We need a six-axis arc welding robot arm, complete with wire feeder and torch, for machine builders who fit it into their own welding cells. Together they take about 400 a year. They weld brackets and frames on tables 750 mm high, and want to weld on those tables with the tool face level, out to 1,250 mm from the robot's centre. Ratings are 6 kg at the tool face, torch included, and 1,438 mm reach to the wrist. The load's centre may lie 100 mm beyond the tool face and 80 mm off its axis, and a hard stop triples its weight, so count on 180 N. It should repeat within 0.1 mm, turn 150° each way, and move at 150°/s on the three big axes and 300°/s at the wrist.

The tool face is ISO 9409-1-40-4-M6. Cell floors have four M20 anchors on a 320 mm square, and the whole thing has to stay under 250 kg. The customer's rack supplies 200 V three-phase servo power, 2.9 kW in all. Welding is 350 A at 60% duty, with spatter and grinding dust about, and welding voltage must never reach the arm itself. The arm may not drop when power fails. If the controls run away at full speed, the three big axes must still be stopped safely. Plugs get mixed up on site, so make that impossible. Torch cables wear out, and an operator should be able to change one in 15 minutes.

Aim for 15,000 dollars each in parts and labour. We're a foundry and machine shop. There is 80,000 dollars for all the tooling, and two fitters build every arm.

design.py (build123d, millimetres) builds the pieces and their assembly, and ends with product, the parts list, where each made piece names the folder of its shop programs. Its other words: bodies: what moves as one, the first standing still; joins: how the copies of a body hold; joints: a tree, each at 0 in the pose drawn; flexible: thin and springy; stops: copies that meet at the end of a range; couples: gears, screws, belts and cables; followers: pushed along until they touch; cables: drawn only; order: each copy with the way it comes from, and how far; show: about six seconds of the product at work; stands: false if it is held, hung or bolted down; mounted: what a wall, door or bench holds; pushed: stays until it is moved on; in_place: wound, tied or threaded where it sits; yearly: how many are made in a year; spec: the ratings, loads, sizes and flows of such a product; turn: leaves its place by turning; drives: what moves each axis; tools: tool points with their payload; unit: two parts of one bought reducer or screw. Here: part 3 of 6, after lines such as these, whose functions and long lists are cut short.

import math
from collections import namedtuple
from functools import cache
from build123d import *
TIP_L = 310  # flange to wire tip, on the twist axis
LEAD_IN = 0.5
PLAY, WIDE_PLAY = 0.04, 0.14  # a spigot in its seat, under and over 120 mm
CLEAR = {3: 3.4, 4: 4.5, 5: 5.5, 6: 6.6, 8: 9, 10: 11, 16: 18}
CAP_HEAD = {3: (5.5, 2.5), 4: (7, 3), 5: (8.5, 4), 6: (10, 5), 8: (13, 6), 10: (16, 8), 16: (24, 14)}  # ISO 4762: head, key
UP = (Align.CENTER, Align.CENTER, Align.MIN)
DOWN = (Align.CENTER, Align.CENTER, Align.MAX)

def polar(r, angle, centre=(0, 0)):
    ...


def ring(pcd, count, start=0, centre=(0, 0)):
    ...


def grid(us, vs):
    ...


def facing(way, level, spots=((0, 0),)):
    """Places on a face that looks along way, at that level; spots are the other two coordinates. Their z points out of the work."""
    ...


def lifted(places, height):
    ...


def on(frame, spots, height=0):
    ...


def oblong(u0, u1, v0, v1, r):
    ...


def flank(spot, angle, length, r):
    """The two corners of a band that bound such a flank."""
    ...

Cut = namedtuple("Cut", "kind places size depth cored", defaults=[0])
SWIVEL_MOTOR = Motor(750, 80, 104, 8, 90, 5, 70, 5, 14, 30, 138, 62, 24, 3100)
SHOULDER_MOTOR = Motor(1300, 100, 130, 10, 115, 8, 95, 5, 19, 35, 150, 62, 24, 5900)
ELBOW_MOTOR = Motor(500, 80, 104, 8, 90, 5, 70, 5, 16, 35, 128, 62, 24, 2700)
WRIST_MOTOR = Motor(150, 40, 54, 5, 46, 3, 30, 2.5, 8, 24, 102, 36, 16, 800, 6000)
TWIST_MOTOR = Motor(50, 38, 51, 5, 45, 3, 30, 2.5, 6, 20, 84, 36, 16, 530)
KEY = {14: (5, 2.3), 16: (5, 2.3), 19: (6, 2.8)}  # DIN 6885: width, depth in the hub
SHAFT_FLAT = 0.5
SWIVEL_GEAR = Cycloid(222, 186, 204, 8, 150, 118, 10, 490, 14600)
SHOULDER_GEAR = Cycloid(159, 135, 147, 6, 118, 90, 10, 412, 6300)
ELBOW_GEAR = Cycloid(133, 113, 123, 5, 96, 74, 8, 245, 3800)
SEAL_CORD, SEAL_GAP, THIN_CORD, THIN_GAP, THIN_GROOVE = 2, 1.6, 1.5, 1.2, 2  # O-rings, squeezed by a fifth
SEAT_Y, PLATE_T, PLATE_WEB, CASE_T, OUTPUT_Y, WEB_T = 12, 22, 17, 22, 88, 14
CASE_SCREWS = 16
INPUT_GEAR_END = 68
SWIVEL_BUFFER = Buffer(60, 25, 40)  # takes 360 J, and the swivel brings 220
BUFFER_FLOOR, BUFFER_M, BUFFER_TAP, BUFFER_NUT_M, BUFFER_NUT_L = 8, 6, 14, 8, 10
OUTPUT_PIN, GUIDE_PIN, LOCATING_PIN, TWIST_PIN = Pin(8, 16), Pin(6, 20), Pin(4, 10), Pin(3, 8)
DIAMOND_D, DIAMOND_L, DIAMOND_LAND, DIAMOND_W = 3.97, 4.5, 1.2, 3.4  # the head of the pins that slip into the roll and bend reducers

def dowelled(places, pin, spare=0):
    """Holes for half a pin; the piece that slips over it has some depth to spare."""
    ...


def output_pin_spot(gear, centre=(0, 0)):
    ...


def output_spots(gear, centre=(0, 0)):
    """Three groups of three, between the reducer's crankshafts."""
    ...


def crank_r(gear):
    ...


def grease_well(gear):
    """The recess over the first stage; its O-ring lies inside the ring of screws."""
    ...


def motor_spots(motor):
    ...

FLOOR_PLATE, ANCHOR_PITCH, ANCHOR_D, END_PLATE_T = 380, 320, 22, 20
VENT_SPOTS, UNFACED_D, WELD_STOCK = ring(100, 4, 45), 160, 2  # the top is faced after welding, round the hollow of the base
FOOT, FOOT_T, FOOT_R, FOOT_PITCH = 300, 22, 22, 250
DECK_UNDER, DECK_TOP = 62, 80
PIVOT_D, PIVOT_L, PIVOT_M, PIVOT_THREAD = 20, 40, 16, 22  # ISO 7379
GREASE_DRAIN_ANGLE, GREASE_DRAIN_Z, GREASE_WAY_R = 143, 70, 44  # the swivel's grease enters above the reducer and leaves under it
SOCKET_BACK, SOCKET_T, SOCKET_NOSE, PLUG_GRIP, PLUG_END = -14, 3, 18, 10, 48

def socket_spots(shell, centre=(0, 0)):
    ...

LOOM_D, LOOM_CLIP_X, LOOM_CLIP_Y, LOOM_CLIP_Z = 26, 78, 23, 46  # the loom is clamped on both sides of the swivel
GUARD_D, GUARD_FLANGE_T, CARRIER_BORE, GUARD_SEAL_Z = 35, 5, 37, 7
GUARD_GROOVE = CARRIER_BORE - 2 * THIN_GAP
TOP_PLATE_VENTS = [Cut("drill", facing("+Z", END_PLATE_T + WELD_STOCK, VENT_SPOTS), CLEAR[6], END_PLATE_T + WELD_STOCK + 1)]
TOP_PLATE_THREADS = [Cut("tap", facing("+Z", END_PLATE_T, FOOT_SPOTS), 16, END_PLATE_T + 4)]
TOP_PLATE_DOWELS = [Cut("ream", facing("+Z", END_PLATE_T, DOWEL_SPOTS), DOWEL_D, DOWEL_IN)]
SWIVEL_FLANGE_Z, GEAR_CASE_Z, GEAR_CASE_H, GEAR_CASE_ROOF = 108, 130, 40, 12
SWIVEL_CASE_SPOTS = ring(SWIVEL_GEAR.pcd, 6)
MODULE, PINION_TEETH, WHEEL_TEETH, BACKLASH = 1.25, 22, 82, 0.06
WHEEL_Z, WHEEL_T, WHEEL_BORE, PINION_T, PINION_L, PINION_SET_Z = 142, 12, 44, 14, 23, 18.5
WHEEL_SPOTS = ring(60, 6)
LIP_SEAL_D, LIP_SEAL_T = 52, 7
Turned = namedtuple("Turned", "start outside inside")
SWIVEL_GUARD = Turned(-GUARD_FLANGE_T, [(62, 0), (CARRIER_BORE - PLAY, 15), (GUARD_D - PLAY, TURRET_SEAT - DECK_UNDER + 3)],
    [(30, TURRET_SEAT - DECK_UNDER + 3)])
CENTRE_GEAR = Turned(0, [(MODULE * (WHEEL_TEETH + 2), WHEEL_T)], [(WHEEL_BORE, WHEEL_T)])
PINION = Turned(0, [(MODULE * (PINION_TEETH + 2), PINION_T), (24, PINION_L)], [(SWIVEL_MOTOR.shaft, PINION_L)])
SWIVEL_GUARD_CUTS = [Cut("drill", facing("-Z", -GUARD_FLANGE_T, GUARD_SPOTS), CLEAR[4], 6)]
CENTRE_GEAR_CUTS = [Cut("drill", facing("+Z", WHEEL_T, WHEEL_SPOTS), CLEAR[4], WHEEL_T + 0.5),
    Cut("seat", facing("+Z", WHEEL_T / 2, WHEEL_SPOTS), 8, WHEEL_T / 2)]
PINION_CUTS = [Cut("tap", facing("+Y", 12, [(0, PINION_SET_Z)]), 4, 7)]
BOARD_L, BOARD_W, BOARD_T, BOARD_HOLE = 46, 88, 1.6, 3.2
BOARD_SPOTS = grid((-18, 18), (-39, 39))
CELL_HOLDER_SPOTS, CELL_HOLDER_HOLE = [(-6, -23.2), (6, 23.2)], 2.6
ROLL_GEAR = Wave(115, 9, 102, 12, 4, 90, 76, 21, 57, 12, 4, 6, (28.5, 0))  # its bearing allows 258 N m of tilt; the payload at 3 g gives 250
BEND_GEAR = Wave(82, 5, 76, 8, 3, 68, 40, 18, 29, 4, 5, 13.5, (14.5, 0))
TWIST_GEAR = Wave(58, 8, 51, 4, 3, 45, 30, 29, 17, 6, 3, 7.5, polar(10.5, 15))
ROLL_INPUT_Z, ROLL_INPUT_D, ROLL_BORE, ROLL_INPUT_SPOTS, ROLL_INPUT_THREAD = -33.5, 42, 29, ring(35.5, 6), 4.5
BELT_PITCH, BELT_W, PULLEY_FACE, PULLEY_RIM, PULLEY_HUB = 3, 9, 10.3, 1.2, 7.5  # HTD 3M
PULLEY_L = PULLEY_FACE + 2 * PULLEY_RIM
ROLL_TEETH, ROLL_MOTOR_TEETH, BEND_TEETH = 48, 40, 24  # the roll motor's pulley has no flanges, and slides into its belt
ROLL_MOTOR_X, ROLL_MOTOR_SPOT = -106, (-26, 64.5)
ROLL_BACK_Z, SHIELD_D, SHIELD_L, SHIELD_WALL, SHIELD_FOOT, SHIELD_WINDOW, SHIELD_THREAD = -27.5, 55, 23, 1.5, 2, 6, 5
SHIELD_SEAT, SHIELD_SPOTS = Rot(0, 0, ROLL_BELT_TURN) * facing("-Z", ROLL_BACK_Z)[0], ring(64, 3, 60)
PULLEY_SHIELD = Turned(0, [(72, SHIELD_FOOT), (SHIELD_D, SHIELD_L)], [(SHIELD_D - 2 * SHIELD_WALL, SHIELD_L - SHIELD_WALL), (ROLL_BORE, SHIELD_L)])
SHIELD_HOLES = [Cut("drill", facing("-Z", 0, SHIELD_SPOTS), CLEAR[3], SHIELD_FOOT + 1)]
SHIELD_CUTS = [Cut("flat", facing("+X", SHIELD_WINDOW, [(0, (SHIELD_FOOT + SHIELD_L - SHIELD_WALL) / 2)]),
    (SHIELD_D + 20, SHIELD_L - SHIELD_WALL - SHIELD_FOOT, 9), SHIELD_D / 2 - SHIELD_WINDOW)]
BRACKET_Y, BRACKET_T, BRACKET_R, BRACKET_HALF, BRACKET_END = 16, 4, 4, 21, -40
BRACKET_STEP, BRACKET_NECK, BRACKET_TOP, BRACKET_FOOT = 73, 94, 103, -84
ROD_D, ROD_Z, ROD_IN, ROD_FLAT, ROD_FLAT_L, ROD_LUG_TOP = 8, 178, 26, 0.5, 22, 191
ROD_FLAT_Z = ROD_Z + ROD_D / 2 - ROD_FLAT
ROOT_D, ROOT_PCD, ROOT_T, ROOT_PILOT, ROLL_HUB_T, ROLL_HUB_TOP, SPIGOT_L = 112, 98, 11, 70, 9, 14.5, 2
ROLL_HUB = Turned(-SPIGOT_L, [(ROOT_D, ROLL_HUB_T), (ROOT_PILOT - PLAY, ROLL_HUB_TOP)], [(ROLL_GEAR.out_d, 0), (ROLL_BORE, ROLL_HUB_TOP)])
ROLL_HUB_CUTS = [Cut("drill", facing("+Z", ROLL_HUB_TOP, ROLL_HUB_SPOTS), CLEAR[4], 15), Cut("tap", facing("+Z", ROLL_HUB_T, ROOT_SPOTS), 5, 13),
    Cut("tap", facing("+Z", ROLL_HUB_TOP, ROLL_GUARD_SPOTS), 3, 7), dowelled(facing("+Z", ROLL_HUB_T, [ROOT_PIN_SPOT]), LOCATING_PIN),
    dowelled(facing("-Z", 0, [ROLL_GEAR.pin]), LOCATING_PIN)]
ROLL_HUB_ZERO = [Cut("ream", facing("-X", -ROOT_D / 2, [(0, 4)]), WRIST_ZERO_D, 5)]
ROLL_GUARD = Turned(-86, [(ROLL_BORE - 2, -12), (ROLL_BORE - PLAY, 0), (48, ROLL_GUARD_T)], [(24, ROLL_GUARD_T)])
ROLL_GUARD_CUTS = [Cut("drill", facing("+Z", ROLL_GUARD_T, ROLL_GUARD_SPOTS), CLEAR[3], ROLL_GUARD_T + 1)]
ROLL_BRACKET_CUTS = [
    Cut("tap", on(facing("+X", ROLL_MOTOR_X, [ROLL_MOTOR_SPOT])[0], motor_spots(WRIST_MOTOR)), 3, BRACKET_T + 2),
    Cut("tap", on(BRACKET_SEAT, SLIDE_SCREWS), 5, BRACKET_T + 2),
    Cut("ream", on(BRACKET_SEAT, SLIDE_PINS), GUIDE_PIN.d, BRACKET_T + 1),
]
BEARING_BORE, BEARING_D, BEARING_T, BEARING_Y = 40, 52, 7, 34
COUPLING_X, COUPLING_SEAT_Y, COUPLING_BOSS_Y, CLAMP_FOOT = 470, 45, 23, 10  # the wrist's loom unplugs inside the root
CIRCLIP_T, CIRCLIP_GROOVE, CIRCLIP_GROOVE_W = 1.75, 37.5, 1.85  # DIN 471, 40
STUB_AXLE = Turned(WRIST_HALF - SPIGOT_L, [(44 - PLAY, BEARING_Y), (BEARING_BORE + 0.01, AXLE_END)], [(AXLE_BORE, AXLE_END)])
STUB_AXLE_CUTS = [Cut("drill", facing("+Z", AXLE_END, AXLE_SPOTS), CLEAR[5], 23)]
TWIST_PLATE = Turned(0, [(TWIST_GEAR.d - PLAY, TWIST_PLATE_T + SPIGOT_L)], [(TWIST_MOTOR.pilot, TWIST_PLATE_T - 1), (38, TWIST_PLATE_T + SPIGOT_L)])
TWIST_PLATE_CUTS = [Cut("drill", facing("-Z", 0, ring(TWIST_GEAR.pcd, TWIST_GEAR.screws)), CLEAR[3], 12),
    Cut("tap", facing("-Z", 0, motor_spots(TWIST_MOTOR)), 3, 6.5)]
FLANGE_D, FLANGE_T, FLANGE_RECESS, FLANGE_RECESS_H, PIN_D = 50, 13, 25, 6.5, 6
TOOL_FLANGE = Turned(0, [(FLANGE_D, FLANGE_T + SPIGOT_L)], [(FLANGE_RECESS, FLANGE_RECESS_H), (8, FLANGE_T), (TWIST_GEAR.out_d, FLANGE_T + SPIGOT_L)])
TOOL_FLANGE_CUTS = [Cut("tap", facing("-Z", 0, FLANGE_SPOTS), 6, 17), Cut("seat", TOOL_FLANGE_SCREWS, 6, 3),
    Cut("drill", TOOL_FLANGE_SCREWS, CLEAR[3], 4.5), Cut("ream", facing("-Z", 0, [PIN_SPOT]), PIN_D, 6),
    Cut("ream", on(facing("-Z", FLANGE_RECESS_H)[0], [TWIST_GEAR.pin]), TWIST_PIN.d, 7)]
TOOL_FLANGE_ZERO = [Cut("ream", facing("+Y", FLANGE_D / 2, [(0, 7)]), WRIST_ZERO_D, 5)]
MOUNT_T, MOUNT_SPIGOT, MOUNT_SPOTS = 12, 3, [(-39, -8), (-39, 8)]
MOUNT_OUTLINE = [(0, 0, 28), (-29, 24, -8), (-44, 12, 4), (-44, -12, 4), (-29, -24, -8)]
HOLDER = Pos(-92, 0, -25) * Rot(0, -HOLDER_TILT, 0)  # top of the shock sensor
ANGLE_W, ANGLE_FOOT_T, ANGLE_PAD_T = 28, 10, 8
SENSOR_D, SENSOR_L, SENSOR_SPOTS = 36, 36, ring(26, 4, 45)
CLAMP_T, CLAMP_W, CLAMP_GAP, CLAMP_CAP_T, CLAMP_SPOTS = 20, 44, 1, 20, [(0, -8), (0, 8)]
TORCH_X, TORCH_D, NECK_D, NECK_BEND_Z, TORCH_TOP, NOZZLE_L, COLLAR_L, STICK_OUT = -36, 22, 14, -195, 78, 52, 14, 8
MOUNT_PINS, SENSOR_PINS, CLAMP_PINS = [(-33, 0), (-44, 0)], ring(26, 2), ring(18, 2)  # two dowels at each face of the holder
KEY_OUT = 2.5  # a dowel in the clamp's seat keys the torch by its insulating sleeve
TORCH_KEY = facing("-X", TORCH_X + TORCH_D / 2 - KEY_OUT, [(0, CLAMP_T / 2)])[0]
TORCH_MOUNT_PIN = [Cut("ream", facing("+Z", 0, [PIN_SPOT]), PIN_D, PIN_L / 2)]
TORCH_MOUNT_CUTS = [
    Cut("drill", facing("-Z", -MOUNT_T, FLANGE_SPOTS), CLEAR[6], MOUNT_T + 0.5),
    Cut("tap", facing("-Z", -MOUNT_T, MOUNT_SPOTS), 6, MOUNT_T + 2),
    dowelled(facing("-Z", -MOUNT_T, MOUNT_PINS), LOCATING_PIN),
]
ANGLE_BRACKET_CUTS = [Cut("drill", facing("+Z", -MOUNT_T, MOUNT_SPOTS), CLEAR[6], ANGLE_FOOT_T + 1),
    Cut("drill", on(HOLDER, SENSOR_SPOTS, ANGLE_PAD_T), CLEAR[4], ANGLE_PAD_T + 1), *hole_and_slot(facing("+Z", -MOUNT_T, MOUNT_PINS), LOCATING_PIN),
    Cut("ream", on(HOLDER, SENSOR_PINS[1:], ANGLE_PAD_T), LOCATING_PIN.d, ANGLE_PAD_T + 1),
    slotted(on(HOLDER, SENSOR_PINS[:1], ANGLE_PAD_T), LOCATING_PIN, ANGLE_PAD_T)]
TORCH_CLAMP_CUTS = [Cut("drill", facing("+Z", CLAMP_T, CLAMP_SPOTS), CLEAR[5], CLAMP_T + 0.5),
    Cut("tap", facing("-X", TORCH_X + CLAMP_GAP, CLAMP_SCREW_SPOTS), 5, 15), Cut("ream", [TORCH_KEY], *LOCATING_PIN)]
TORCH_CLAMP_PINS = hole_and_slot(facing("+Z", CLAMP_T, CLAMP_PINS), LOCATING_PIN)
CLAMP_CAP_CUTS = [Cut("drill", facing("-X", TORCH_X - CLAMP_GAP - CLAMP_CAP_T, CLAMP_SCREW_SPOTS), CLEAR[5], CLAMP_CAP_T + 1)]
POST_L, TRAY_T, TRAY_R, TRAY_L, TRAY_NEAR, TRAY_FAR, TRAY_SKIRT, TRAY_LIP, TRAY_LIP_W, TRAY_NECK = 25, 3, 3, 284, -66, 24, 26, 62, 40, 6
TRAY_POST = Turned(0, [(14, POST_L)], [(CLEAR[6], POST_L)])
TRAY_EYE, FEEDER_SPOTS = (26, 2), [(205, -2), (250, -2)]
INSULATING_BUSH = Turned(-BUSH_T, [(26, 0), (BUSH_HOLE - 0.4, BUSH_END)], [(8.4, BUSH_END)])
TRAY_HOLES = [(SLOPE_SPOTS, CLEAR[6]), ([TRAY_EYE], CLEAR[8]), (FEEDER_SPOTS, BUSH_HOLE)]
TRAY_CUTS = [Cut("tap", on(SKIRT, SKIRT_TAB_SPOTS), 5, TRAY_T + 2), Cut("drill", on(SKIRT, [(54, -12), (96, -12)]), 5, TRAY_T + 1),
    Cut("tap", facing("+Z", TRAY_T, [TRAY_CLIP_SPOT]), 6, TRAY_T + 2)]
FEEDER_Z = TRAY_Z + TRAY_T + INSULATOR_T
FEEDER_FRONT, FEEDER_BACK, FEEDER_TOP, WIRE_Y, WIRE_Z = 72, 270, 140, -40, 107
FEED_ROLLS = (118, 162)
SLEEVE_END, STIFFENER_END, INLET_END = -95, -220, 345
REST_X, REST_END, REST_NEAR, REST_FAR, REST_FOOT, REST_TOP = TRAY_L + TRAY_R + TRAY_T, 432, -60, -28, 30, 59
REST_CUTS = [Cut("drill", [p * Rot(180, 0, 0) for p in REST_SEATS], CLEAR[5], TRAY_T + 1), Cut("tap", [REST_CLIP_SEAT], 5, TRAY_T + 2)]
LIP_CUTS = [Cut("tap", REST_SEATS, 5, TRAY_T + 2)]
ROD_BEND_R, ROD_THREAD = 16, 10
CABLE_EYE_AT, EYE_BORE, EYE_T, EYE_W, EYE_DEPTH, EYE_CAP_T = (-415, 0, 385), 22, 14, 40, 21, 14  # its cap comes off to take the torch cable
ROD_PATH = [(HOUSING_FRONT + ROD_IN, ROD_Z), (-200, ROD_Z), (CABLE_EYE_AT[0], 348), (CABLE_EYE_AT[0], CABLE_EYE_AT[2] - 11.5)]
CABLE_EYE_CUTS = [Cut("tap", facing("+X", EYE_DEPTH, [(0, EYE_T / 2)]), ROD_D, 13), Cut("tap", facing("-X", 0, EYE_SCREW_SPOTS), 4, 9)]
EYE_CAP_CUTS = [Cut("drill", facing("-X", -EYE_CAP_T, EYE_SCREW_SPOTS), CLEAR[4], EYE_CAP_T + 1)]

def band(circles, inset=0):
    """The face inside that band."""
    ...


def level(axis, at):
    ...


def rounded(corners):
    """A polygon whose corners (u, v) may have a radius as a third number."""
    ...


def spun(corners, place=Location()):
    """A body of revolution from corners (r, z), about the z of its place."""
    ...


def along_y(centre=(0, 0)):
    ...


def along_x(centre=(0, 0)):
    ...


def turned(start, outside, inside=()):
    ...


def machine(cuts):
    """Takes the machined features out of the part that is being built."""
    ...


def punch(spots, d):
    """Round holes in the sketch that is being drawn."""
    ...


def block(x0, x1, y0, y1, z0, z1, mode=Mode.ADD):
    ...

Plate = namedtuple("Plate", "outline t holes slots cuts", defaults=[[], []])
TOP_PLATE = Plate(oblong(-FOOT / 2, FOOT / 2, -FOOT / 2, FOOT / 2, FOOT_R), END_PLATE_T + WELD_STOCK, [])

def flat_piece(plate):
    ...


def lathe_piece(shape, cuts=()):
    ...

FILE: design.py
def make_roll_hub():
    return lathe_piece(ROLL_HUB, ROLL_HUB_CUTS + ROLL_HUB_ZERO)


def make_roll_guard_tube():
    return lathe_piece(ROLL_GUARD, ROLL_GUARD_CUTS)


def make_pulley_shield():
    return lathe_piece(PULLEY_SHIELD, SHIELD_HOLES + SHIELD_CUTS)


def make_insulating_bush():
    return lathe_piece(INSULATING_BUSH)


def make_twist_motor_plate():
    return lathe_piece(TWIST_PLATE, TWIST_PLATE_CUTS)


def make_tool_flange():
    return lathe_piece(TOOL_FLANGE, TOOL_FLANGE_CUTS + TOOL_FLANGE_ZERO)


def make_tray_post():
    return lathe_piece(TRAY_POST)


def groove(outside, d, z, width):
    with BuildSketch(Plane.XY.offset(z), mode=Mode.PRIVATE) as section:
        Circle(outside / 2 + 1)
        Circle(d / 2, mode=Mode.SUBTRACT)
    extrude(section.sketch, width, mode=Mode.SUBTRACT)


def make_top_plate():
    with BuildPart() as part:
        add(flat_piece(TOP_PLATE))
        groove(2 * FOOT, UNFACED_D, END_PLATE_T, WELD_STOCK)
        machine(TOP_PLATE_VENTS + TOP_PLATE_DOWELS + TOP_PLATE_THREADS)
    return part.part


def make_swivel_guard_tube():
    with BuildPart() as part:
        add(lathe_piece(SWIVEL_GUARD, SWIVEL_GUARD_CUTS))
        groove(CARRIER_BORE, GUARD_GROOVE, GUARD_SEAL_Z, THIN_GROOVE)
    return part.part


def make_stub_axle():
    with BuildPart() as part:
        add(lathe_piece(STUB_AXLE, STUB_AXLE_CUTS))
        groove(BEARING_BORE, CIRCLIP_GROOVE, BEARING_Y + BEARING_T, CIRCLIP_GROOVE_W)
    return part.part


def tooth_gaps(teeth):
    """The gaps of a 20 degree involute gear that has a tooth on +x."""
    pitch, pressure = MODULE * teeth / 2, math.radians(20)
    base, root, tip = pitch * math.cos(pressure), pitch - 1.25 * MODULE, pitch + 1.1 * MODULE

    def flank(r):
        roll = math.acos(min(base / r, 1))
        return math.degrees((math.pi * MODULE / 2 + BACKLASH) / (2 * pitch) + math.tan(roll) - roll - math.tan(pressure) + pressure)

    radii = [root, max(base, root + 0.5 * MODULE), pitch + 0.1 * MODULE, tip]
    with BuildSketch() as gap:
        with BuildLine():
            sides = [[polar(r, side * flank(r)) for r in radii] for side in (1, -1)]
            for side in sides:
                Line(*side[:2])
                ThreePointArc(*side[1:])
            Line(sides[0][0], sides[1][0])
            Polyline(sides[0][-1], (tip + MODULE, 0), sides[1][-1])
        make_face()
    with BuildSketch() as gaps:
        with PolarLocations(0, teeth, 180 / teeth):
            add(gap.sketch)
    return gaps.sketch


def make_centre_gear():
    with BuildPart() as part:
        add(lathe_piece(CENTRE_GEAR, CENTRE_GEAR_CUTS))
        extrude(tooth_gaps(WHEEL_TEETH), WHEEL_T, mode=Mode.SUBTRACT)
    return part.part


def keyway(shaft, z0, z1):
    width, depth = KEY[shaft]
    block(0, shaft / 2 + depth, -width / 2, width / 2, z0, z1, Mode.SUBTRACT)


def make_pinion():
    with BuildPart() as part:
        add(lathe_piece(PINION, PINION_CUTS))
        extrude(tooth_gaps(PINION_TEETH), PINION_T, mode=Mode.SUBTRACT)
        keyway(SWIVEL_MOTOR.shaft, 0, PINION_L)
    return part.part


# ---- Bent and milled pieces
def make_roll_motor_bracket():
    y, z = ROLL_MOTOR_SPOT
    front, inner = ROLL_MOTOR_X - BRACKET_T, BRACKET_Y - BRACKET_T
    section = rounded([(front, y - BRACKET_HALF), (ROLL_MOTOR_X, y - BRACKET_HALF), (ROLL_MOTOR_X, inner, BRACKET_R), (BRACKET_END, inner),
        (BRACKET_END, BRACKET_Y), (front, BRACKET_Y, BRACKET_R + BRACKET_T)])
    with BuildPart() as part:
        extrude(Plane.XY.offset(BRACKET_TOP) * section, BRACKET_TOP - z + BRACKET_HALF, dir=(0, 0, -1))
        block(front, BRACKET_FOOT, y - BRACKET_HALF, BRACKET_Y, BRACKET_NECK, BRACKET_TOP, Mode.SUBTRACT)
        block(front, BRACKET_END, y + BRACKET_HALF, BRACKET_Y, z - BRACKET_HALF, BRACKET_STEP, Mode.SUBTRACT)
        with Locations(*facing("+X", ROLL_MOTOR_X, [ROLL_MOTOR_SPOT])):
            Hole((WRIST_MOTOR.pilot + 0.3) / 2, BRACKET_T)
        machine(ROLL_BRACKET_CUTS)
    return part.part

def make_feeder_tray():
    """The deck's underside is z = 0; the skirt hangs on the near side and the lip stands at the back."""
    outer = TRAY_R + TRAY_T
    skirt = rounded([(TRAY_FAR, 0), (TRAY_FAR, TRAY_T), (TRAY_NEAR - outer, TRAY_T, outer), (TRAY_NEAR - outer, TRAY_T - TRAY_SKIRT),
        (TRAY_NEAR - TRAY_R, TRAY_T - TRAY_SKIRT), (TRAY_NEAR - TRAY_R, 0, TRAY_R)])
    lip = rounded([(TRAY_L - TRAY_NECK, 0), (TRAY_L + outer, 0, outer), (TRAY_L + outer, TRAY_LIP), (TRAY_L + TRAY_R, TRAY_LIP),
        (TRAY_L + TRAY_R, TRAY_T, TRAY_R), (TRAY_L - TRAY_NECK, TRAY_T)])
    with BuildPart() as part:
        extrude(Plane.YZ * skirt, TRAY_L - TRAY_NECK, dir=(1, 0, 0))
        extrude(level("Y", WIRE_Y) * lip, TRAY_LIP_W / 2, both=True)
        for spots, d in TRAY_HOLES:
            with Locations(*spots):
                Hole(d / 2, TRAY_T)
        machine(TRAY_CUTS + LIP_CUTS)
    return part.part


def make_conduit_rest():
    section = rounded([(REST_X, REST_FOOT), (REST_X + TRAY_T, REST_FOOT), (REST_X + TRAY_T, REST_TOP - TRAY_T, TRAY_R), (REST_END, REST_TOP - TRAY_T),
        (REST_END, REST_TOP), (REST_X, REST_TOP, TRAY_R + TRAY_T)])
    with BuildPart() as part:
        extrude(level("Y", REST_NEAR) * section, REST_FAR - REST_NEAR, dir=(0, 1, 0))
        machine(REST_CUTS)
    return part.part


def make_support_rod():
    with BuildPart() as part:
        with BuildLine(Plane.XZ) as path:
            FilletPolyline(*ROD_PATH, radius=ROD_BEND_R)
        with BuildSketch(Plane((ROD_PATH[0][0], 0, ROD_PATH[0][1]), z_dir=(-1, 0, 0))):
            Circle(ROD_D / 2)
        sweep(path=path.wire())
        block(ROD_PATH[0][0] - ROD_FLAT_L, ROD_PATH[0][0], -ROD_D, ROD_D, ROD_FLAT_Z, ROD_Z + ROD_D, Mode.SUBTRACT)
    return part.part


def make_torch_mount():
    with BuildPart() as part:
        extrude(band(MOUNT_OUTLINE), -MOUNT_T)
        Cylinder((FLANGE_RECESS - PLAY) / 2, MOUNT_SPIGOT, align=UP)
        chamfer(part.edges().group_by(Axis.Z)[-1], LEAD_IN)
        machine(TORCH_MOUNT_PIN + TORCH_MOUNT_CUTS)
    return part.part


def angle_outline():
    """The angle bracket from the side: a foot under the mount, a heel, an arch, and the tilted pad over the shock sensor."""
    def pad(x, z, r):
        p = (HOLDER * Pos(x, 0, z)).position
        return p.X, p.Z, r

    top, under = -MOUNT_T, -MOUNT_T - ANGLE_FOOT_T
    return [(-31, under + 2, 2), (-31, top - 2, 2), (-50, top + 6, -6), pad(27, ANGLE_PAD_T - 8, 8), pad(-17, ANGLE_PAD_T - 2, 2), pad(-17, 2, 2),
        pad(24, -6, -6), (-56, under - 11, 4), (-45, under - 6, -6)]


def make_angle_bracket():
    with BuildPart() as part:
        extrude(Plane.XZ * band(angle_outline()), ANGLE_W / 2, both=True)
        machine(ANGLE_BRACKET_CUTS)
    return part.part


def jaw_outline(centre, bore, gap, width, side, end):
    """One half of a split round seat, from the split to its end on that side of the centre."""
    half, lip = width / 2, 1
    lip_y = math.sqrt((bore / 2 + lip + 0.001) ** 2 - (gap + lip) ** 2)
    near = centre + side * (gap + lip)
    return [(near, lip - half, lip), (end - side * lip, lip - half, lip), (end - side * lip, half - lip, lip), (near, half - lip, lip), (near, lip_y, lip),
        (centre, 0, -bore / 2), (near, -lip_y, lip)][::side]


CLAMP_OUTLINE = jaw_outline(TORCH_X, TORCH_D, CLAMP_GAP, CLAMP_W, 1, SENSOR_D / 2)
CLAMP_CAP_OUTLINE = jaw_outline(TORCH_X, TORCH_D, CLAMP_GAP, CLAMP_W, -1, TORCH_X - CLAMP_GAP - CLAMP_CAP_T)
EYE_OUTLINE, EYE_CAP_OUTLINE = jaw_outline(0, EYE_BORE, 0, EYE_W, 1, EYE_DEPTH), jaw_outline(0, EYE_BORE, 0, EYE_W, -1, -EYE_CAP_T)


def make_cable_eye():
    return flat_piece(Plate(EYE_OUTLINE, EYE_T, [], cuts=CABLE_EYE_CUTS))


def make_eye_cap():
    return flat_piece(Plate(EYE_CAP_OUTLINE, EYE_T, [], cuts=EYE_CAP_CUTS))


def make_torch_clamp():
    return flat_piece(Plate(CLAMP_OUTLINE, CLAMP_T, [], cuts=TORCH_CLAMP_PINS + TORCH_CLAMP_CUTS))


def make_clamp_cap():
    return flat_piece(Plate(CLAMP_CAP_OUTLINE, CLAMP_T, [], cuts=CLAMP_CAP_CUTS))


def make_encoder_board():
    with BuildPart() as part:
        with BuildSketch():
            Rectangle(BOARD_L, BOARD_W)
            punch(BOARD_SPOTS, BOARD_HOLE)
            punch(CELL_HOLDER_SPOTS, CELL_HOLDER_HOLE)
        extrude(amount=BOARD_T)
    return part.part


# ---- Bought drives. A motor's flange face is z = 0 and its shaft points up; its plugs are on +x.
def plug_at(motor, which):
    """Where the power lead or the encoder lead leaves its plug."""
    if motor.shaft not in KEY:
        return motor.square / 2, 5 if which == "power" else -5, 5 - motor.length
    x, y = (4.7, 6) if which == "power" else (3, -7.5)  # on the back of the large motors, whose leads lie along the stator
    return motor.square / 2 + x, y, motor.encoder_l - motor.length


def servo_case(motor):
    half, back = motor.square / 2, motor.encoder_l - motor.length
    x, y, z = plug_at(motor, "power")
    with BuildPart() as part:
        with BuildSketch():
            Rectangle(motor.square, motor.square)
            Circle(motor.corner / 2, mode=Mode.INTERSECT)
            punch(motor_spots(motor), CLEAR[motor.screw])
        extrude(amount=-motor.flange)
        with BuildSketch():  # stator and brake, with the corners clear for the screws
            Rectangle(motor.square, motor.square)
            Rectangle(*[motor.pcd - CAP_HEAD[motor.screw][0] - 1.5] * 2, rotation=45, mode=Mode.INTERSECT)
        extrude(amount=back)
        add(turned(-1, [(motor.pilot - PLAY, motor.pilot_h)]))
        if motor.shaft in KEY:
            block(motor.encoder_d / 2 + 1, half + 6, y - 6, y + 6, z - 14, z)
        else:
            block(10, x, y - 3.5, y + 3.5, z - 4, back + 1)
        add(spun([(0, back), (motor.shaft / 2 + 0.03, back), (motor.shaft / 2 + 0.03, 0.65 * back - 1), (half / 2 + 0.5, 0.65 * back - 1),
            (half / 2 + 0.5, -motor.flange - 3),
                  (motor.shaft / 2 + 0.03, -motor.flange - 3), (motor.shaft / 2 + 0.03, motor.pilot_h), (0, motor.pilot_h)]), mode=Mode.SUBTRACT)
    return part.part


def servo_rotor(motor):
    back, r = motor.encoder_l - motor.length, motor.shaft / 2
    with BuildPart() as part:
        add(turned(back + 0.2, [(motor.shaft, 0.65 * back - 0.8), (motor.square / 2, -motor.flange - 3.2), (motor.shaft, motor.shaft_l)]))
        if motor.shaft in KEY:
            width, depth = KEY[motor.shaft]
            block(0, r + depth - 0.3, -width / 2, width / 2, 7, motor.shaft_l - 3)
            machine([Cut("drill", facing("+Z", motor.shaft_l), 5, 15)])
        else:
            block(r - SHAFT_FLAT, r, -r, r, motor.pilot_h + 0.5, motor.shaft_l, Mode.SUBTRACT)
    return part.part


def servo_encoder(motor):
    back = motor.encoder_l - motor.length
    x, y, z = plug_at(motor, "encoder")
    with BuildPart() as part:
        add(spun([(0, -motor.length), (motor.encoder_d / 2, -motor.length, 2), (motor.encoder_d / 2, back), (0, back)]))
        if motor.shaft in KEY:
            block(20, x + 3, y - 4.5, y + 4.5, z - 10, z)
        else:
            block(9, 20, -20, 20, -motor.length, back, Mode.SUBTRACT)
            block(8, x, y - 3.5, y + 3.5, z - 3, z + 5)
    return part.part


def cycloid_case(gear):
    """Along the joint from the motor's flange face."""
    with BuildPart() as part:
        add(turned(PLATE_WEB + SEAL_GAP, [(gear.spigot - PLAY, PLATE_T), (gear.d, PLATE_T + CASE_T), (gear.spigot, 62)],
            [(gear.out_d + 0.06, 28), (gear.out_d + 8, 52), (gear.out_d + 0.06, 62)]))
        machine([Cut("drill", facing("+Z", PLATE_T + CASE_T, ring(gear.pcd, CASE_SCREWS)), CLEAR[gear.screw], CASE_T)])
    return part.part


def cycloid_output(gear):
    face, crank = OUTPUT_Y - SEAT_Y, crank_r(gear)
    with BuildPart() as part:
        add(turned(PLATE_WEB + 3, [(gear.out_d - PLAY, 28.1), (gear.out_d + 7, 51.9), (gear.out_d - PLAY, face)], [(33, 45), (17, face)]))
        machine([Cut("drill", facing("+Z", face, ring(2 * crank, 3)), 2 * crank - 13, 16),
            Cut("drill", facing("+Z", face, output_spots(gear)), gear.out_screw, 19), dowelled(facing("+Z", face, output_pin_spot(gear)), OUTPUT_PIN)])
        with Locations(*facing("+Z", face - 16, ring(2 * crank, 3))):  # the spur gears of the first stage
            Cylinder(crank - 7.5, 8, align=UP)
    return part.part


def cycloid_input(motor):
    with BuildPart() as part:
        add(turned(motor.pilot_h + 1, [(30, 43), (14, INPUT_GEAR_END)], [(motor.shaft, motor.shaft_l), (CLEAR[5], INPUT_GEAR_END)]))
        keyway(motor.shaft, motor.pilot_h, motor.shaft_l)
    return part.part


def make_swivel_reducer_case():
    gear = SWIVEL_GEAR
    with BuildPart() as part:
        add(turned(92, [(gear.spigot - 2, SWIVEL_FLANGE_Z), (gear.d, GEAR_CASE_Z), (gear.spigot - WIDE_PLAY, GEAR_CASE_Z + 8 - SEAL_GAP)],
            [(gear.out_d + 0.06, 102), (gear.out_d + 12, 126), (gear.out_d + 0.06, GEAR_CASE_Z + 8 - SEAL_GAP)]))
        machine([Cut("drill", facing("+Z", GEAR_CASE_Z, SWIVEL_CASE_SPOTS), CLEAR[gear.screw], GEAR_CASE_Z - SWIVEL_FLANGE_Z)])
    return part.part


def make_swivel_reducer_carrier():
    gear = SWIVEL_GEAR
    with BuildPart() as part:
        add(turned(DECK_TOP, [(gear.out_d - PLAY, 102.1), (gear.out_d + 11, 125.9), (gear.out_d - PLAY, 136)],
            [(CARRIER_BORE, 108), (60, 118), (50.06, 132), (74, 136)]))
        machine([Cut("drill", facing("-Z", DECK_TOP, output_spots(gear)), gear.out_screw, 20),
            Cut("drill", facing("-Z", DECK_TOP, ring(2 * GREASE_WAY_R, 3)), 12, 56), dowelled(facing("-Z", DECK_TOP, output_pin_spot(gear)), OUTPUT_PIN)])
    return part.part


def make_swivel_reducer_input():
    return lathe_piece(Turned(108.2, [(59, 117.8), (50, 133), (72, WHEEL_Z), (WHEEL_BORE - PLAY, WHEEL_Z + 6)], [(GUARD_D + 2, WHEEL_Z + 6)]),
        [Cut("drill", facing("+Z", WHEEL_Z, WHEEL_SPOTS), 4, 8)])


def wave_flange_holes(gear):
    return [Cut("drill", facing("+Z", gear.flange, ring(gear.pcd, gear.screws)), CLEAR[gear.screw], 2 * gear.flange)]


def wave_output_threads(gear):
    return Cut("drill", facing("+Z", gear.out_z, ring(gear.out_pcd, gear.out_screws, 45)), gear.out_screw, gear.out_depth)


def wave_output_cuts(gear, pin):
    return [wave_output_threads(gear), dowelled(facing("+Z", gear.out_z, [gear.pin]), pin)]


def make_roll_reducer_case():
    gear = ROLL_GEAR
    return lathe_piece(Turned(ROLL_BACK_Z, [(gear.body - PLAY, 0), (gear.d, gear.flange), (gear.body, 18)],
        [(35.06, -22), (64, -4), (gear.out_d + 5, 9), (gear.out_d + 0.06, 18)]),
        wave_flange_holes(gear) + [Cut("drill", on(SHIELD_SEAT, SHIELD_SPOTS), 3, SHIELD_THREAD)])


def make_roll_reducer_output():
    gear = ROLL_GEAR
    return lathe_piece(Turned(-21, [(63.4, -3.9), (gear.out_d + 4, 8.9), (gear.out_d - PLAY, gear.out_z)], [(61, -8), (35.1, gear.out_z)]),
        wave_output_cuts(gear, LOCATING_PIN))


def make_roll_reducer_input():
    return lathe_piece(Turned(ROLL_INPUT_Z, [(ROLL_INPUT_D - PLAY, -27.7), (35, -21.8), (60.4, -11), (35, 20)], [(ROLL_BORE, 20)]),
        [Cut("drill", facing("-Z", ROLL_INPUT_Z, ROLL_INPUT_SPOTS), 3, ROLL_INPUT_THREAD)])


def make_bend_reducer_case():
    gear = BEND_GEAR
    return lathe_piece(Turned(-gear.flange, [(gear.d, 0), (gear.body - PLAY, 11.5)], [(8.06, -3), (53, 8), (gear.out_d + 0.06, 11.5)]),
        wave_flange_holes(gear))


def make_bend_reducer_output():
    gear = BEND_GEAR
    return lathe_piece(Turned(-2.9, [(52.4, 7.9), (gear.out_d - PLAY, gear.out_z)], [(50, 3), (10, gear.out_z)]),
        wave_output_cuts(gear, LOCATING_PIN))


def make_bend_reducer_input():
    with BuildPart() as part:
        add(turned(-WRIST_MOTOR.shaft_l, [(WRIST_MOTOR.shaft, -2.8), (49.4, 2.8)]))
        block(WRIST_MOTOR.shaft / 2 - SHAFT_FLAT, 5, -4, 4, -WRIST_MOTOR.shaft_l, -6, Mode.SUBTRACT)
    return part.part


def make_twist_reducer_case():
    gear = TWIST_GEAR
    return lathe_piece(Turned(-SPIGOT_L, [(38 - PLAY, 0), (gear.d, gear.flange), (gear.body, 26)], [(34, 14), (38, 22), (gear.out_d + 0.06, 26)]),
        wave_flange_holes(gear))


def make_twist_reducer_output():
    gear = TWIST_GEAR
    return lathe_piece(Turned(1, [(33.4, 14.1), (37, 21.9), (gear.out_d - PLAY, gear.out_z)], [(30.2, 16), (6, gear.out_z)]),
        wave_output_cuts(gear, TWIST_PIN))


def make_twist_wave_generator():
    return lathe_piece(Turned(-7, [(14, 1.5), (29.6, 8)], [(TWIST_MOTOR.shaft, 8)]), [Cut("drill", facing("+X", 7, [(0, -3)]), 3, 6)])


def toothed_rim(teeth, flanged=True):
    """The rim of an HTD 3M pulley, from z = 0."""
    r = teeth * BELT_PITCH / (2 * math.pi) - 0.38
    with BuildPart() as part:
        with BuildSketch():
            Circle(r)
            punch(ring(2 * r - 0.6, teeth), 1.9)
        extrude(amount=PULLEY_L)
        if flanged:
            with Locations((0, 0, 0), (0, 0, PULLEY_L - PULLEY_RIM)):
                Cylinder(r + 2, PULLEY_RIM, align=UP)
    return part.part


PULLEY_THREADS = [facing(side, 8, [(0, -PULLEY_HUB / 2)])[0] for side in ("+X", "+Y")]
PULLEY_SETS = lifted(PULLEY_THREADS[:1], -SHAFT_FLAT) + PULLEY_THREADS[1:]  # one bears on the flat, one on the round


def hub_pulley(teeth, flanged=True):
    with BuildPart() as part:
        add(toothed_rim(teeth, flanged))
        Cylinder(8, PULLEY_HUB, align=DOWN)
        Hole(WRIST_MOTOR.shaft / 2)
        machine([Cut("drill", PULLEY_THREADS, 4, 5.5)])
    return part.part


def make_roll_pulley():
    with BuildPart() as part:
        add(toothed_rim(ROLL_TEETH))
        add(turned(PULLEY_L - 1, [(ROLL_INPUT_D + 5, PULLEY_L + 3)], [(ROLL_INPUT_D, PULLEY_L + 3)]))  # centres it on the reducer's shaft
        Hole(ROLL_BORE / 2)
        with Locations(*ROLL_INPUT_SPOTS):
            Hole(CLEAR[3] / 2)
    return part.part


def belt(teeth, motor_teeth, centres):
    """The back and cords of an endless belt; its teeth lie in the pulleys' grooves"""
    pitch_circles = [(x, 0, count * BELT_PITCH / (2 * math.pi)) for x, count in ((0, teeth), (centres, motor_teeth))]
    with BuildPart() as part:
        with BuildSketch(Plane.XY.offset(PULLEY_L / 2)):
            add(band(pitch_circles, -0.8))
            add(band(pitch_circles, 0.38), mode=Mode.SUBTRACT)
        extrude(amount=BELT_W / 2, both=True)
    return part.part


# ---- Bought fittings
O_RINGS = {  # bore and cord
    "Swivel": (SWIVEL_GEAR.spigot - 5, SEAL_CORD), "Shoulder": (SHOULDER_GEAR.spigot - 5, SEAL_CORD), "Elbow": (ELBOW_GEAR.spigot - 5, SEAL_CORD),
    "Shoulder output": (grease_well(SHOULDER_GEAR) - 4, SEAL_CORD), "Elbow output": (grease_well(ELBOW_GEAR) - 4, SEAL_CORD),
    "Large pilot": (SHOULDER_MOTOR.pilot + 1, THIN_CORD), "Small pilot": (ELBOW_MOTOR.pilot + 1, THIN_CORD),
    "Guard tube": (CARRIER_BORE - 2.5, THIN_CORD), "Swivel output": (grease_well(SWIVEL_GEAR) - 4, SEAL_CORD),
}


def o_ring(name):
    bore, cord = O_RINGS[name]
    with BuildPart() as part:
        Torus((bore + cord) / 2, cord / 2)
    return part.part


def make_lip_seal():
    r, lip = LIP_SEAL_D / 2, (GUARD_D - PLAY) / 2
    return spun([(r, 0), (r, LIP_SEAL_T), (lip + 1, LIP_SEAL_T), (lip, 2), (lip + 1, 0.5), (lip + 2.5, 0.5), (lip + 2.5, LIP_SEAL_T - 2),
        (r - 2, LIP_SEAL_T - 2), (r - 2, 0)])


def make_fork_bearing_outer_ring():
    end = BEARING_Y + BEARING_T
    return turned(BEARING_Y, [(BEARING_D, end)], [(47.5, BEARING_Y + 1.97), (49.06, end - 1.97), (47.5, end)])


def make_fork_bearing_inner_ring():
    end = BEARING_Y + BEARING_T
    return turned(BEARING_Y, [(44.5, BEARING_Y + 2), (49, end - 2), (44.5, end)], [(BEARING_BORE, end)])


def make_circlip():
    with BuildPart() as part:
        add(spun([(CIRCLIP_GROOVE / 2, 0), (22.5, 0), (22.5, CIRCLIP_T), (CIRCLIP_GROOVE / 2, CIRCLIP_T)]))
        block(0, 25, -2, 2, 0, CIRCLIP_T, Mode.SUBTRACT)
    return part.part


def eye_bolt(m, shank, collar, outer, inner):
    with BuildPart() as part:
        add(spun([(0, -shank), (m / 2, -shank), (m / 2, 0), (collar / 2, 0), (collar / 2, 0.3 * m), (0.4 * m, 0.7 * m), (0, 0.7 * m)]))
        with Locations(Pos(0, 0, outer / 2 + 0.1) * Rot(90, 0, 0)):
            Torus((outer + inner) / 4, (outer - inner) / 4)
    return part.part


def gland(m, thread, flats, height, bore):
    with BuildPart() as part:
        add(spun([(bore / 2, -thread), (m / 2, -thread), (m / 2, 0.25 * height), (0.48 * flats, 0.25 * height), (0.48 * flats, height, 0.15 * flats),
            (bore / 2, height)]))
        with BuildSketch():
            RegularPolygon(flats / 2, 6, major_radius=False)
            Circle(bore / 2, mode=Mode.SUBTRACT)
        extrude(amount=0.15 * height)
    return part.part


def make_screw_plug():
    with BuildPart() as part:
        add(turned(-12, [(12, 0), (17, 3)]))
        hex_socket(6, 3, 7)
    return part.part


def make_grease_plug():
    with BuildPart() as part:
        add(turned(-10, [(12, 0)]))
        hex_socket(6, 0, 5)
    return part.part


def make_grease_nipple():
    with BuildPart() as part:
        with BuildSketch():
            RegularPolygon(3.5, 6, major_radius=False, rotation=30)
        extrude(amount=3)
        add(spun([(0, -5.5), (3, -5.5), (3, 3), (2.45, 4.4), (2.45, 5.8), (3.25, 6.8), (3.25, 7.9), (1.6, 10.5), (0, 10.5)]))
        machine([Cut("drill", facing("-Z", -5.5), 2.5, 8.5)])
    return part.part


Lug = namedtuple("Lug", "hole palm t length tube bore barrel")
EARTH_LUG, WELDING_LUG = Lug(5.3, 9.5, 1.7, 23, 5.5, 3.8, 8), Lug(10.5, 24, 4.5, 67, 16.5, 11.5, 28)


def lug_mouth(lug):
    return lug.length - lug.palm / 2, 0, lug.tube / 2


def cable_lug(lug):
    """The palm lies on z = 0 and the wire leaves toward +x."""
    end, _, z = lug_mouth(lug)
    with BuildPart() as part:
        extrude(band([(0, 0, lug.palm / 2), (end - lug.barrel, 0, 0.45 * lug.tube)]), lug.t)
        add(along_x((0, z + 0.1)) * turned(end - lug.barrel - 3, [(lug.tube, end)]))
        machine([Cut("drill", facing("+X", end, [(0, z)]), lug.bore, lug.barrel)])
        Hole(lug.hole / 2)
    return part.part


def flange_socket(shell):
    with BuildPart() as part:
        add(turned(SOCKET_BACK, [(shell.back, 1), (shell.nose, SOCKET_NOSE)]))
        with BuildSketch():
            RectangleRounded(shell.flange, shell.flange, 4)
            punch(socket_spots(shell), CLEAR[3])
        extrude(amount=SOCKET_T)
    return part.part


ANGLE_PLUG_Z = 44


def cable_plug(shell, angled=False):
    """Coupling ring and back shell; an angled one's cable leaves toward +x."""
    mouth = SOCKET_NOSE - PLUG_GRIP
    with BuildPart() as part:
        add(turned(mouth, [(shell.ring, 26), (shell.back, ANGLE_PLUG_Z + shell.back / 2 if angled else PLUG_END)]))
        if angled:
            add(facing("+X", 0, [(0, ANGLE_PLUG_Z)])[0] * turned(0, [(shell.back - 6, 30), (shell.back - 10, PLUG_END)]))
        machine([Cut("drill", facing("-Z", mouth), shell.nose, PLUG_GRIP)])
    return part.part


def loom_clamp(bore):
    """A hinged ring on a foot that holds an M5 nut; the loom runs along y"""
    with BuildPart() as part:
        block(-7, 7, -7, 7, 0, CLAMP_FOOT + bore / 2)
        with Locations(along_y((0, CLAMP_FOOT + bore / 2))):
            Cylinder(bore / 2 + 3, 14)
            Hole(bore / 2)
        machine([Cut("drill", facing("-Z", 0), 5, 9)])
    return part.part


# Both inner looms end in latching in-line plugs of 3 mm pitch, which pass the guard tubes with their contacts in
COUPLINGS = {"Elbow power": (12, "Y"), "Wrist": (12, "X"), "Signal": (10, "X")}  # ways and key
COUPLING_T, COUPLING_MOUTH, COUPLING_ENDS = 11, 5, (-12, 13)


def coupling_half(name):
    """Half the width of its two rows of contacts."""
    return 0.75 * COUPLINGS[name][0] + 0.5


def line_socket(name):
    half = coupling_half(name)
    with BuildPart() as part:
        block(-COUPLING_T / 2, COUPLING_T / 2, -half, half, COUPLING_ENDS[0], COUPLING_MOUTH)
        block(-3, 3, 0.8 - half, half - 0.8, -1, COUPLING_MOUTH, Mode.SUBTRACT)
    return part.part


def line_plug(name):
    half = coupling_half(name)
    with BuildPart() as part:
        block(-4, 4, -half, half, COUPLING_MOUTH, COUPLING_ENDS[1])
        block(-2.9, 2.9, 0.9 - half, half - 0.9, -0.8, COUPLING_MOUTH)
        block(0, COUPLING_T / 2, -2, 2, COUPLING_MOUTH, COUPLING_ENDS[1] - 1)  # its latch
    return part.part


def tie_mount(count):
    """A cable tie round that many couplings, on a foot that holds an M5 nut; the leads run along y"""
    half, top = count * COUPLING_T / 2, CLAMP_FOOT + 2 * coupling_half("Wrist")
    with BuildPart() as part:
        block(-7, 7, -7, 7, 0, CLAMP_FOOT)
        block(-half - 1.4, half + 1.4, -2.4, 2.4, CLAMP_FOOT - 1.4, top + 1.4)
        block(-half, half, -2.4, 2.4, CLAMP_FOOT, top, Mode.SUBTRACT)
        machine([Cut("drill", facing("-Z", 0), 5, 9)])
    return part.part


def tied(mount, *names):
    """Where those couplings lie side by side in a tie; their plugs point along its y."""
    return {name: mount * facing("+Y", 0, [(COUPLING_T * (k - (len(names) - 1) / 2), CLAMP_FOOT + coupling_half(name))])[0]
        for k, name in enumerate(names)}


def stop_buffer(buffer):
    """The swivel's is screwed on from behind, the others through a counterbore."""
    with BuildPart() as part:
        with BuildSketch():
            RectangleRounded(buffer.length, buffer.width, 3)
        extrude(amount=buffer.t)
        if buffer is SWIVEL_BUFFER:
            machine([Cut("drill", facing("-Z", 0), BUFFER_NUT_M, BUFFER_NUT_L)])
        else:
            with Locations((0, 0, buffer.t)):
                CounterBoreHole(CLEAR[BUFFER_M] / 2, 5.5, buffer.t - BUFFER_FLOOR)
    return part.part


def make_shoulder_screw():
    with BuildPart() as part:
        add(turned(-PIVOT_THREAD, [(PIVOT_M, -4.8), (13.2, 0), (PIVOT_D - PLAY, PIVOT_L), (30, PIVOT_L + 14)]))
        hex_socket(10, PIVOT_L + 14, 8.8)
    return part.part


def dowels(places, pin):
    """Each has its middle at its place."""
    return each(lifted(places, -pin.length / 2), turned(0, [(pin.d, pin.length)]))


def make_diamond_pin():
    """A round shank above z = 0, and below it a head that bears on two lands, toward +y and -y."""
    tip = math.sqrt(DIAMOND_D ** 2 - DIAMOND_LAND ** 2) / 2 * DIAMOND_W / (DIAMOND_W - DIAMOND_LAND)
    with BuildPart() as part:
        add(turned(-DIAMOND_L, [(DIAMOND_D, 0), (LOCATING_PIN.d, LOCATING_PIN.length / 2)]))
        with BuildSketch():
            Circle(LOCATING_PIN.d)
            Polygon((DIAMOND_W / 2, 0), (0, tip), (-DIAMOND_W / 2, 0), (0, -tip), mode=Mode.SUBTRACT)
        extrude(amount=-DIAMOND_L, mode=Mode.SUBTRACT)
    return part.part


Clip = namedtuple("Clip", "bore outside band t hole eye")
CABLE_CLIP, HARNESS_CLIP, TWIN_CLIP, LOOM_CLIP = [Clip(d, d + 7.2, 15, 2.2, 6.4, (d / 2 + 10, 0, d / 2 + 2.8)) for d in (15, 20, 21, LOOM_D)]
EARTH_CLIP, HEAD_CLIP = Clip(5, 11.2, 12, 1.8, 5.3, (11.5, 0, 4.8)), Clip(10, 12.8, 8, 2.4, 4.4, (13, 0, 6.2))
CONDUIT_CLIP = Clip(10, 16.2, 12, 1.8, 5.3, (14, 0, 7.3))


def cable_clip(clip):
    half, cushion = clip.band / 2, clip.band / 2 + 1.2
    with BuildPart() as part:
        add(along_y(clip.eye[::2]) * spun([(clip.bore / 2, -cushion), (clip.outside / 2, -cushion), (clip.outside / 2, cushion),
            (clip.bore / 2, cushion)]))
        split(bisect_by=Plane.XY)
        block(-half, clip.eye[0] - clip.bore / 3, -half, half, 0, clip.t)
        Hole(clip.hole / 2, clip.t)
    return part.part


def make_eye_grommet():
    seat, half = EYE_BORE / 2, EYE_T / 2
    side = [(seat, half), (seat + 3, half), (seat + 3, half + 2), (seat - 1.5, half + 2, 2)]
    with BuildPart() as part:
        add(spun(side + [(r, -z, *corner) for r, z, *corner in side[::-1]]))
        block(-EYE_BORE, 0, -0.25, 0.25, -EYE_T, EYE_T, Mode.SUBTRACT)  # slit, to go over the cable
    return part.part


# ---- Bought welding gear: wire drive, gas valve, couplings, shock sensor and torch
WIRE_LINE = facing("+X", 0, [(WIRE_Y, WIRE_Z)])[0]
FEED_MOTOR_AT = (140, 94)
FEEDER_PORTS = facing("-X", FEEDER_FRONT, [(WIRE_Y, WIRE_Z)]) + facing("+X", FEEDER_BACK, [(WIRE_Y, WIRE_Z)]) + facing("-Y", WIRE_Y + 10,
    [(232, FEEDER_Z + 30)])
FEEDER_KNOBS = facing("+Z", FEEDER_TOP, grid((86, 196), [WIRE_Y + 15]))
FEEDER_GUARD_SCREWS = facing("-Y", WIRE_Y + 10, grid((84, 194), [FEEDER_Z + 22]))
FEEDER_MOTOR_SCREWS = facing("+Y", WIRE_Y + 20, ring(72, 3, 90, FEED_MOTOR_AT))
WELDING_STUD = facing("+Y", WIRE_Y + 26, [(230, 118)])[0]
OUTLET_END, POWER_PIN_D, PLUG_NUT_M, PLUG_NUT_GRIP = 24, 12, 20, 13  # a union nut draws the power pin's collar against the outlet
SLEEVE_FITTING = facing("+Z", WIRE_Z + 15, [(-14, WIRE_Y)])[0]
FEEDER_THREADS = [Cut("drill", [WELDING_STUD], 10, 16), Cut("drill", facing("-Z", FEEDER_Z, FEEDER_SPOTS), 8, 10), Cut("drill", FEEDER_PORTS, 12, 13),
    Cut("drill", FEEDER_KNOBS, 6, 13),
                  Cut("drill", FEEDER_GUARD_SCREWS + FEEDER_MOTOR_SCREWS, 4, 9)]


def make_feeder_body():
    wall = WIRE_Y + 10
    with BuildPart() as part:
        block(FEEDER_FRONT, FEEDER_BACK, WIRE_Y - 18, 10, FEEDER_Z, FEEDER_Z + 10)
        extrude(level("Y", wall) * band(oblong(FEEDER_FRONT, FEEDER_BACK, FEEDER_Z + 2, FEEDER_TOP, 6)), -10)
        for x in (FEEDER_FRONT, FEEDER_BACK - 14):  # outlet and inlet blocks
            block(x, x + 14, WIRE_Y - 13, wall, WIRE_Z - 14, WIRE_Z + 14)
        for x, hinge in zip(FEED_ROLLS, (-26, 26)):  # pressure arms, each over a pair of rolls
            extrude(level("Y", wall) * band([(x, WIRE_Z + 19, 12), (x + hinge, WIRE_Z + 24, 7)]), 20)
            for z in (WIRE_Z - 16, WIRE_Z + 16):
                add(facing("-Y", wall, [(x, z)])[0] * turned(0, [(31, 15), (12, 22)]))
        with Locations(*facing("-Y", wall, [(214, WIRE_Z + 9), (229, WIRE_Z - 9), (244, WIRE_Z + 9)])):  # wire straightener
            Cylinder(8, 16, align=UP)
        add(WELDING_STUD * turned(-8, [(26, 0)]))
        machine(FEEDER_THREADS)
    return part.part


def make_feeder_guard():
    with BuildPart() as part:
        block(FEEDER_FRONT, 206, WIRE_Y - 18, WIRE_Y + 10, FEEDER_Z + 10, WIRE_Z - 2)
        fillet(part.edges().filter_by(Axis.Y), 3)
        block(FEEDER_FRONT, 206, WIRE_Y - 14, WIRE_Y + 10, WIRE_Z - 34, WIRE_Z, Mode.SUBTRACT)
        with Locations(*facing("-Y", WIRE_Y - 18, [(FEED_MOTOR_AT[0], WIRE_Z - 38), *[(x, WIRE_Z - 16) for x in FEED_ROLLS]])):
            Cylinder(9, 3, align=UP)
        machine([Cut("drill", lifted(FEEDER_GUARD_SCREWS, 28), CLEAR[4], 28)])
    return part.part


def make_feeder_motor():
    with BuildPart() as part:
        add(spun([(0, 0), (43, 0), (43, 28, 2), (22, 28), (22, 44, 3), (0, 44)], facing("+Y", WIRE_Y + 20, [FEED_MOTOR_AT])[0]))
        machine([Cut("drill", lifted(FEEDER_MOTOR_SCREWS, 28), CLEAR[4], 28)])
    return part.part


def make_gas_valve():
    return turned(-8, [(12, 0), (22, 4), (36, 24), (10, 27)])


def make_pressure_knob():
    return spun([(0, -10), (3, -10), (3, 0), (4, 0), (4, 16), (7, 18), (7, 38, 3), (0, 38)])


def make_feeder_outlet():
    return lathe_piece(Turned(-10, [(12, 0), (22, 8), (PLUG_NUT_M, OUTLET_END)], []), [Cut("drill", facing("+Z", OUTLET_END), POWER_PIN_D, 16)])


def make_power_pin():
    return turned(OUTLET_END - 15, [(POWER_PIN_D - PLAY, OUTLET_END), (18, OUTLET_END + 3), (14, OUTLET_END + 18), (18, OUTLET_END + 23)])

def make_plug_nut():
    with BuildPart() as part:
        with BuildSketch(Plane.XY.offset(OUTLET_END - PLUG_NUT_GRIP)):
            RegularPolygon(13.5, 6, major_radius=False)
        extrude(amount=PLUG_NUT_GRIP + 7)
        with Locations(*facing("-Z", OUTLET_END - PLUG_NUT_GRIP)):
            CounterBoreHole(7.2, PLUG_NUT_M / 2, PLUG_NUT_GRIP + 3)
    return part.part


def make_feeder_inlet():
    return turned(-10, [(12, 0), (15, 30), (17, 42), (22, 62), (14, INLET_END - FEEDER_BACK)])


STIFFENER_COLLAR = [(r, SLEEVE_END + z) for r, z in ((10, 0), (10, 10), (12, 10), (12, 15), (0, 15))]


def make_torch_plug():
    with BuildPart() as part:
        add(spun([*STIFFENER_COLLAR[::-1], (14, SLEEVE_END), (18, -70, 40), (18, -5, 20), (14, FEEDER_FRONT - OUTLET_END - 8),
            (0, FEEDER_FRONT - OUTLET_END - 8)], WIRE_LINE))
        add(FEEDER_PORTS[0] * make_power_pin(), mode=Mode.SUBTRACT)
        machine([Cut("seat", [SLEEVE_FITTING], 10, 5)])
    return part.part


def make_sleeve_fitting():
    with BuildPart() as part:
        add(turned(0, [(10, 4), (12, 10), (10, 24)]))
        add(facing("-X", 0, [(0, 18)])[0] * turned(0, [(8, 14)]))
    return part.part


def make_cable_stiffener():
    return spun([(0, STIFFENER_END), (9, STIFFENER_END), (11.5, SLEEVE_END), *STIFFENER_COLLAR], WIRE_LINE)


def make_shock_sensor():
    return lathe_piece(Turned(-SENSOR_L, [(SENSOR_D - 6, -30), (SENSOR_D, 0)], []),
        [Cut("drill", facing("+Z", 0, SENSOR_SPOTS), 4, 10), Cut("drill", facing("-Z", -SENSOR_L, CLAMP_SPOTS), 5, 12),
            dowelled(facing("+Z", 0, SENSOR_PINS) + facing("-Z", -SENSOR_L, CLAMP_PINS), LOCATING_PIN)])


NECK_CORNER = Vector(TORCH_X, 0, NECK_BEND_Z)
WIRE_TIP = (HOLDER.inverse() * Pos(0, 0, -TIP_L)).position
NOZZLE = Plane(WIRE_TIP, (0, 1, 0), NECK_CORNER - WIRE_TIP).location


def make_torch():
    with BuildPart() as part:
        with BuildLine() as neck:
            FilletPolyline((TORCH_X, 0, TORCH_TOP), NECK_CORNER, (NOZZLE * Pos(0, 0, STICK_OUT + NOZZLE_L + COLLAR_L)).position, radius=60)
        with BuildSketch(Plane((TORCH_X, 0, TORCH_TOP))):
            Circle(NECK_D / 2)
        sweep(path=neck.wire())
    return part.part


def make_torch_sleeve():
    """The insulating body: lock nut, keyed shank and cable sleeve with its ties."""
    clamp_top, clamp_under = -SENSOR_L + 0.1, -SENSOR_L - CLAMP_T - 0.1
    ties = [(r, z + dz) for z in (22, 52) for r, dz in ((11.5, 0), (12.5, 0), (12.5, 4), (11.5, 4))]
    with BuildPart() as part:
        add(spun([(NECK_D / 2, -90), (9, -90), (14, -83), (14, -64), (12.5, -62), (12.5, clamp_under), (TORCH_D / 2, clamp_under), (TORCH_D / 2, clamp_top),
            (13, clamp_top), (13, 10), (11.5, 14), *ties, (11, TORCH_TOP - 16), (8.5, TORCH_TOP), (NECK_D / 2, TORCH_TOP)], Pos(TORCH_X, 0, 0)))
        machine([Cut("slot", [Pos(0, 0, -SENSOR_L - CLAMP_T) * TORCH_KEY * Pos(0, 0, 0.2) * Rot(180, 0, 0)], (10, LOCATING_PIN.d), KEY_OUT + 1)])
    return part.part


def make_nozzle_collar():
    return turned(STICK_OUT + NOZZLE_L, [(15, STICK_OUT + NOZZLE_L + COLLAR_L)])
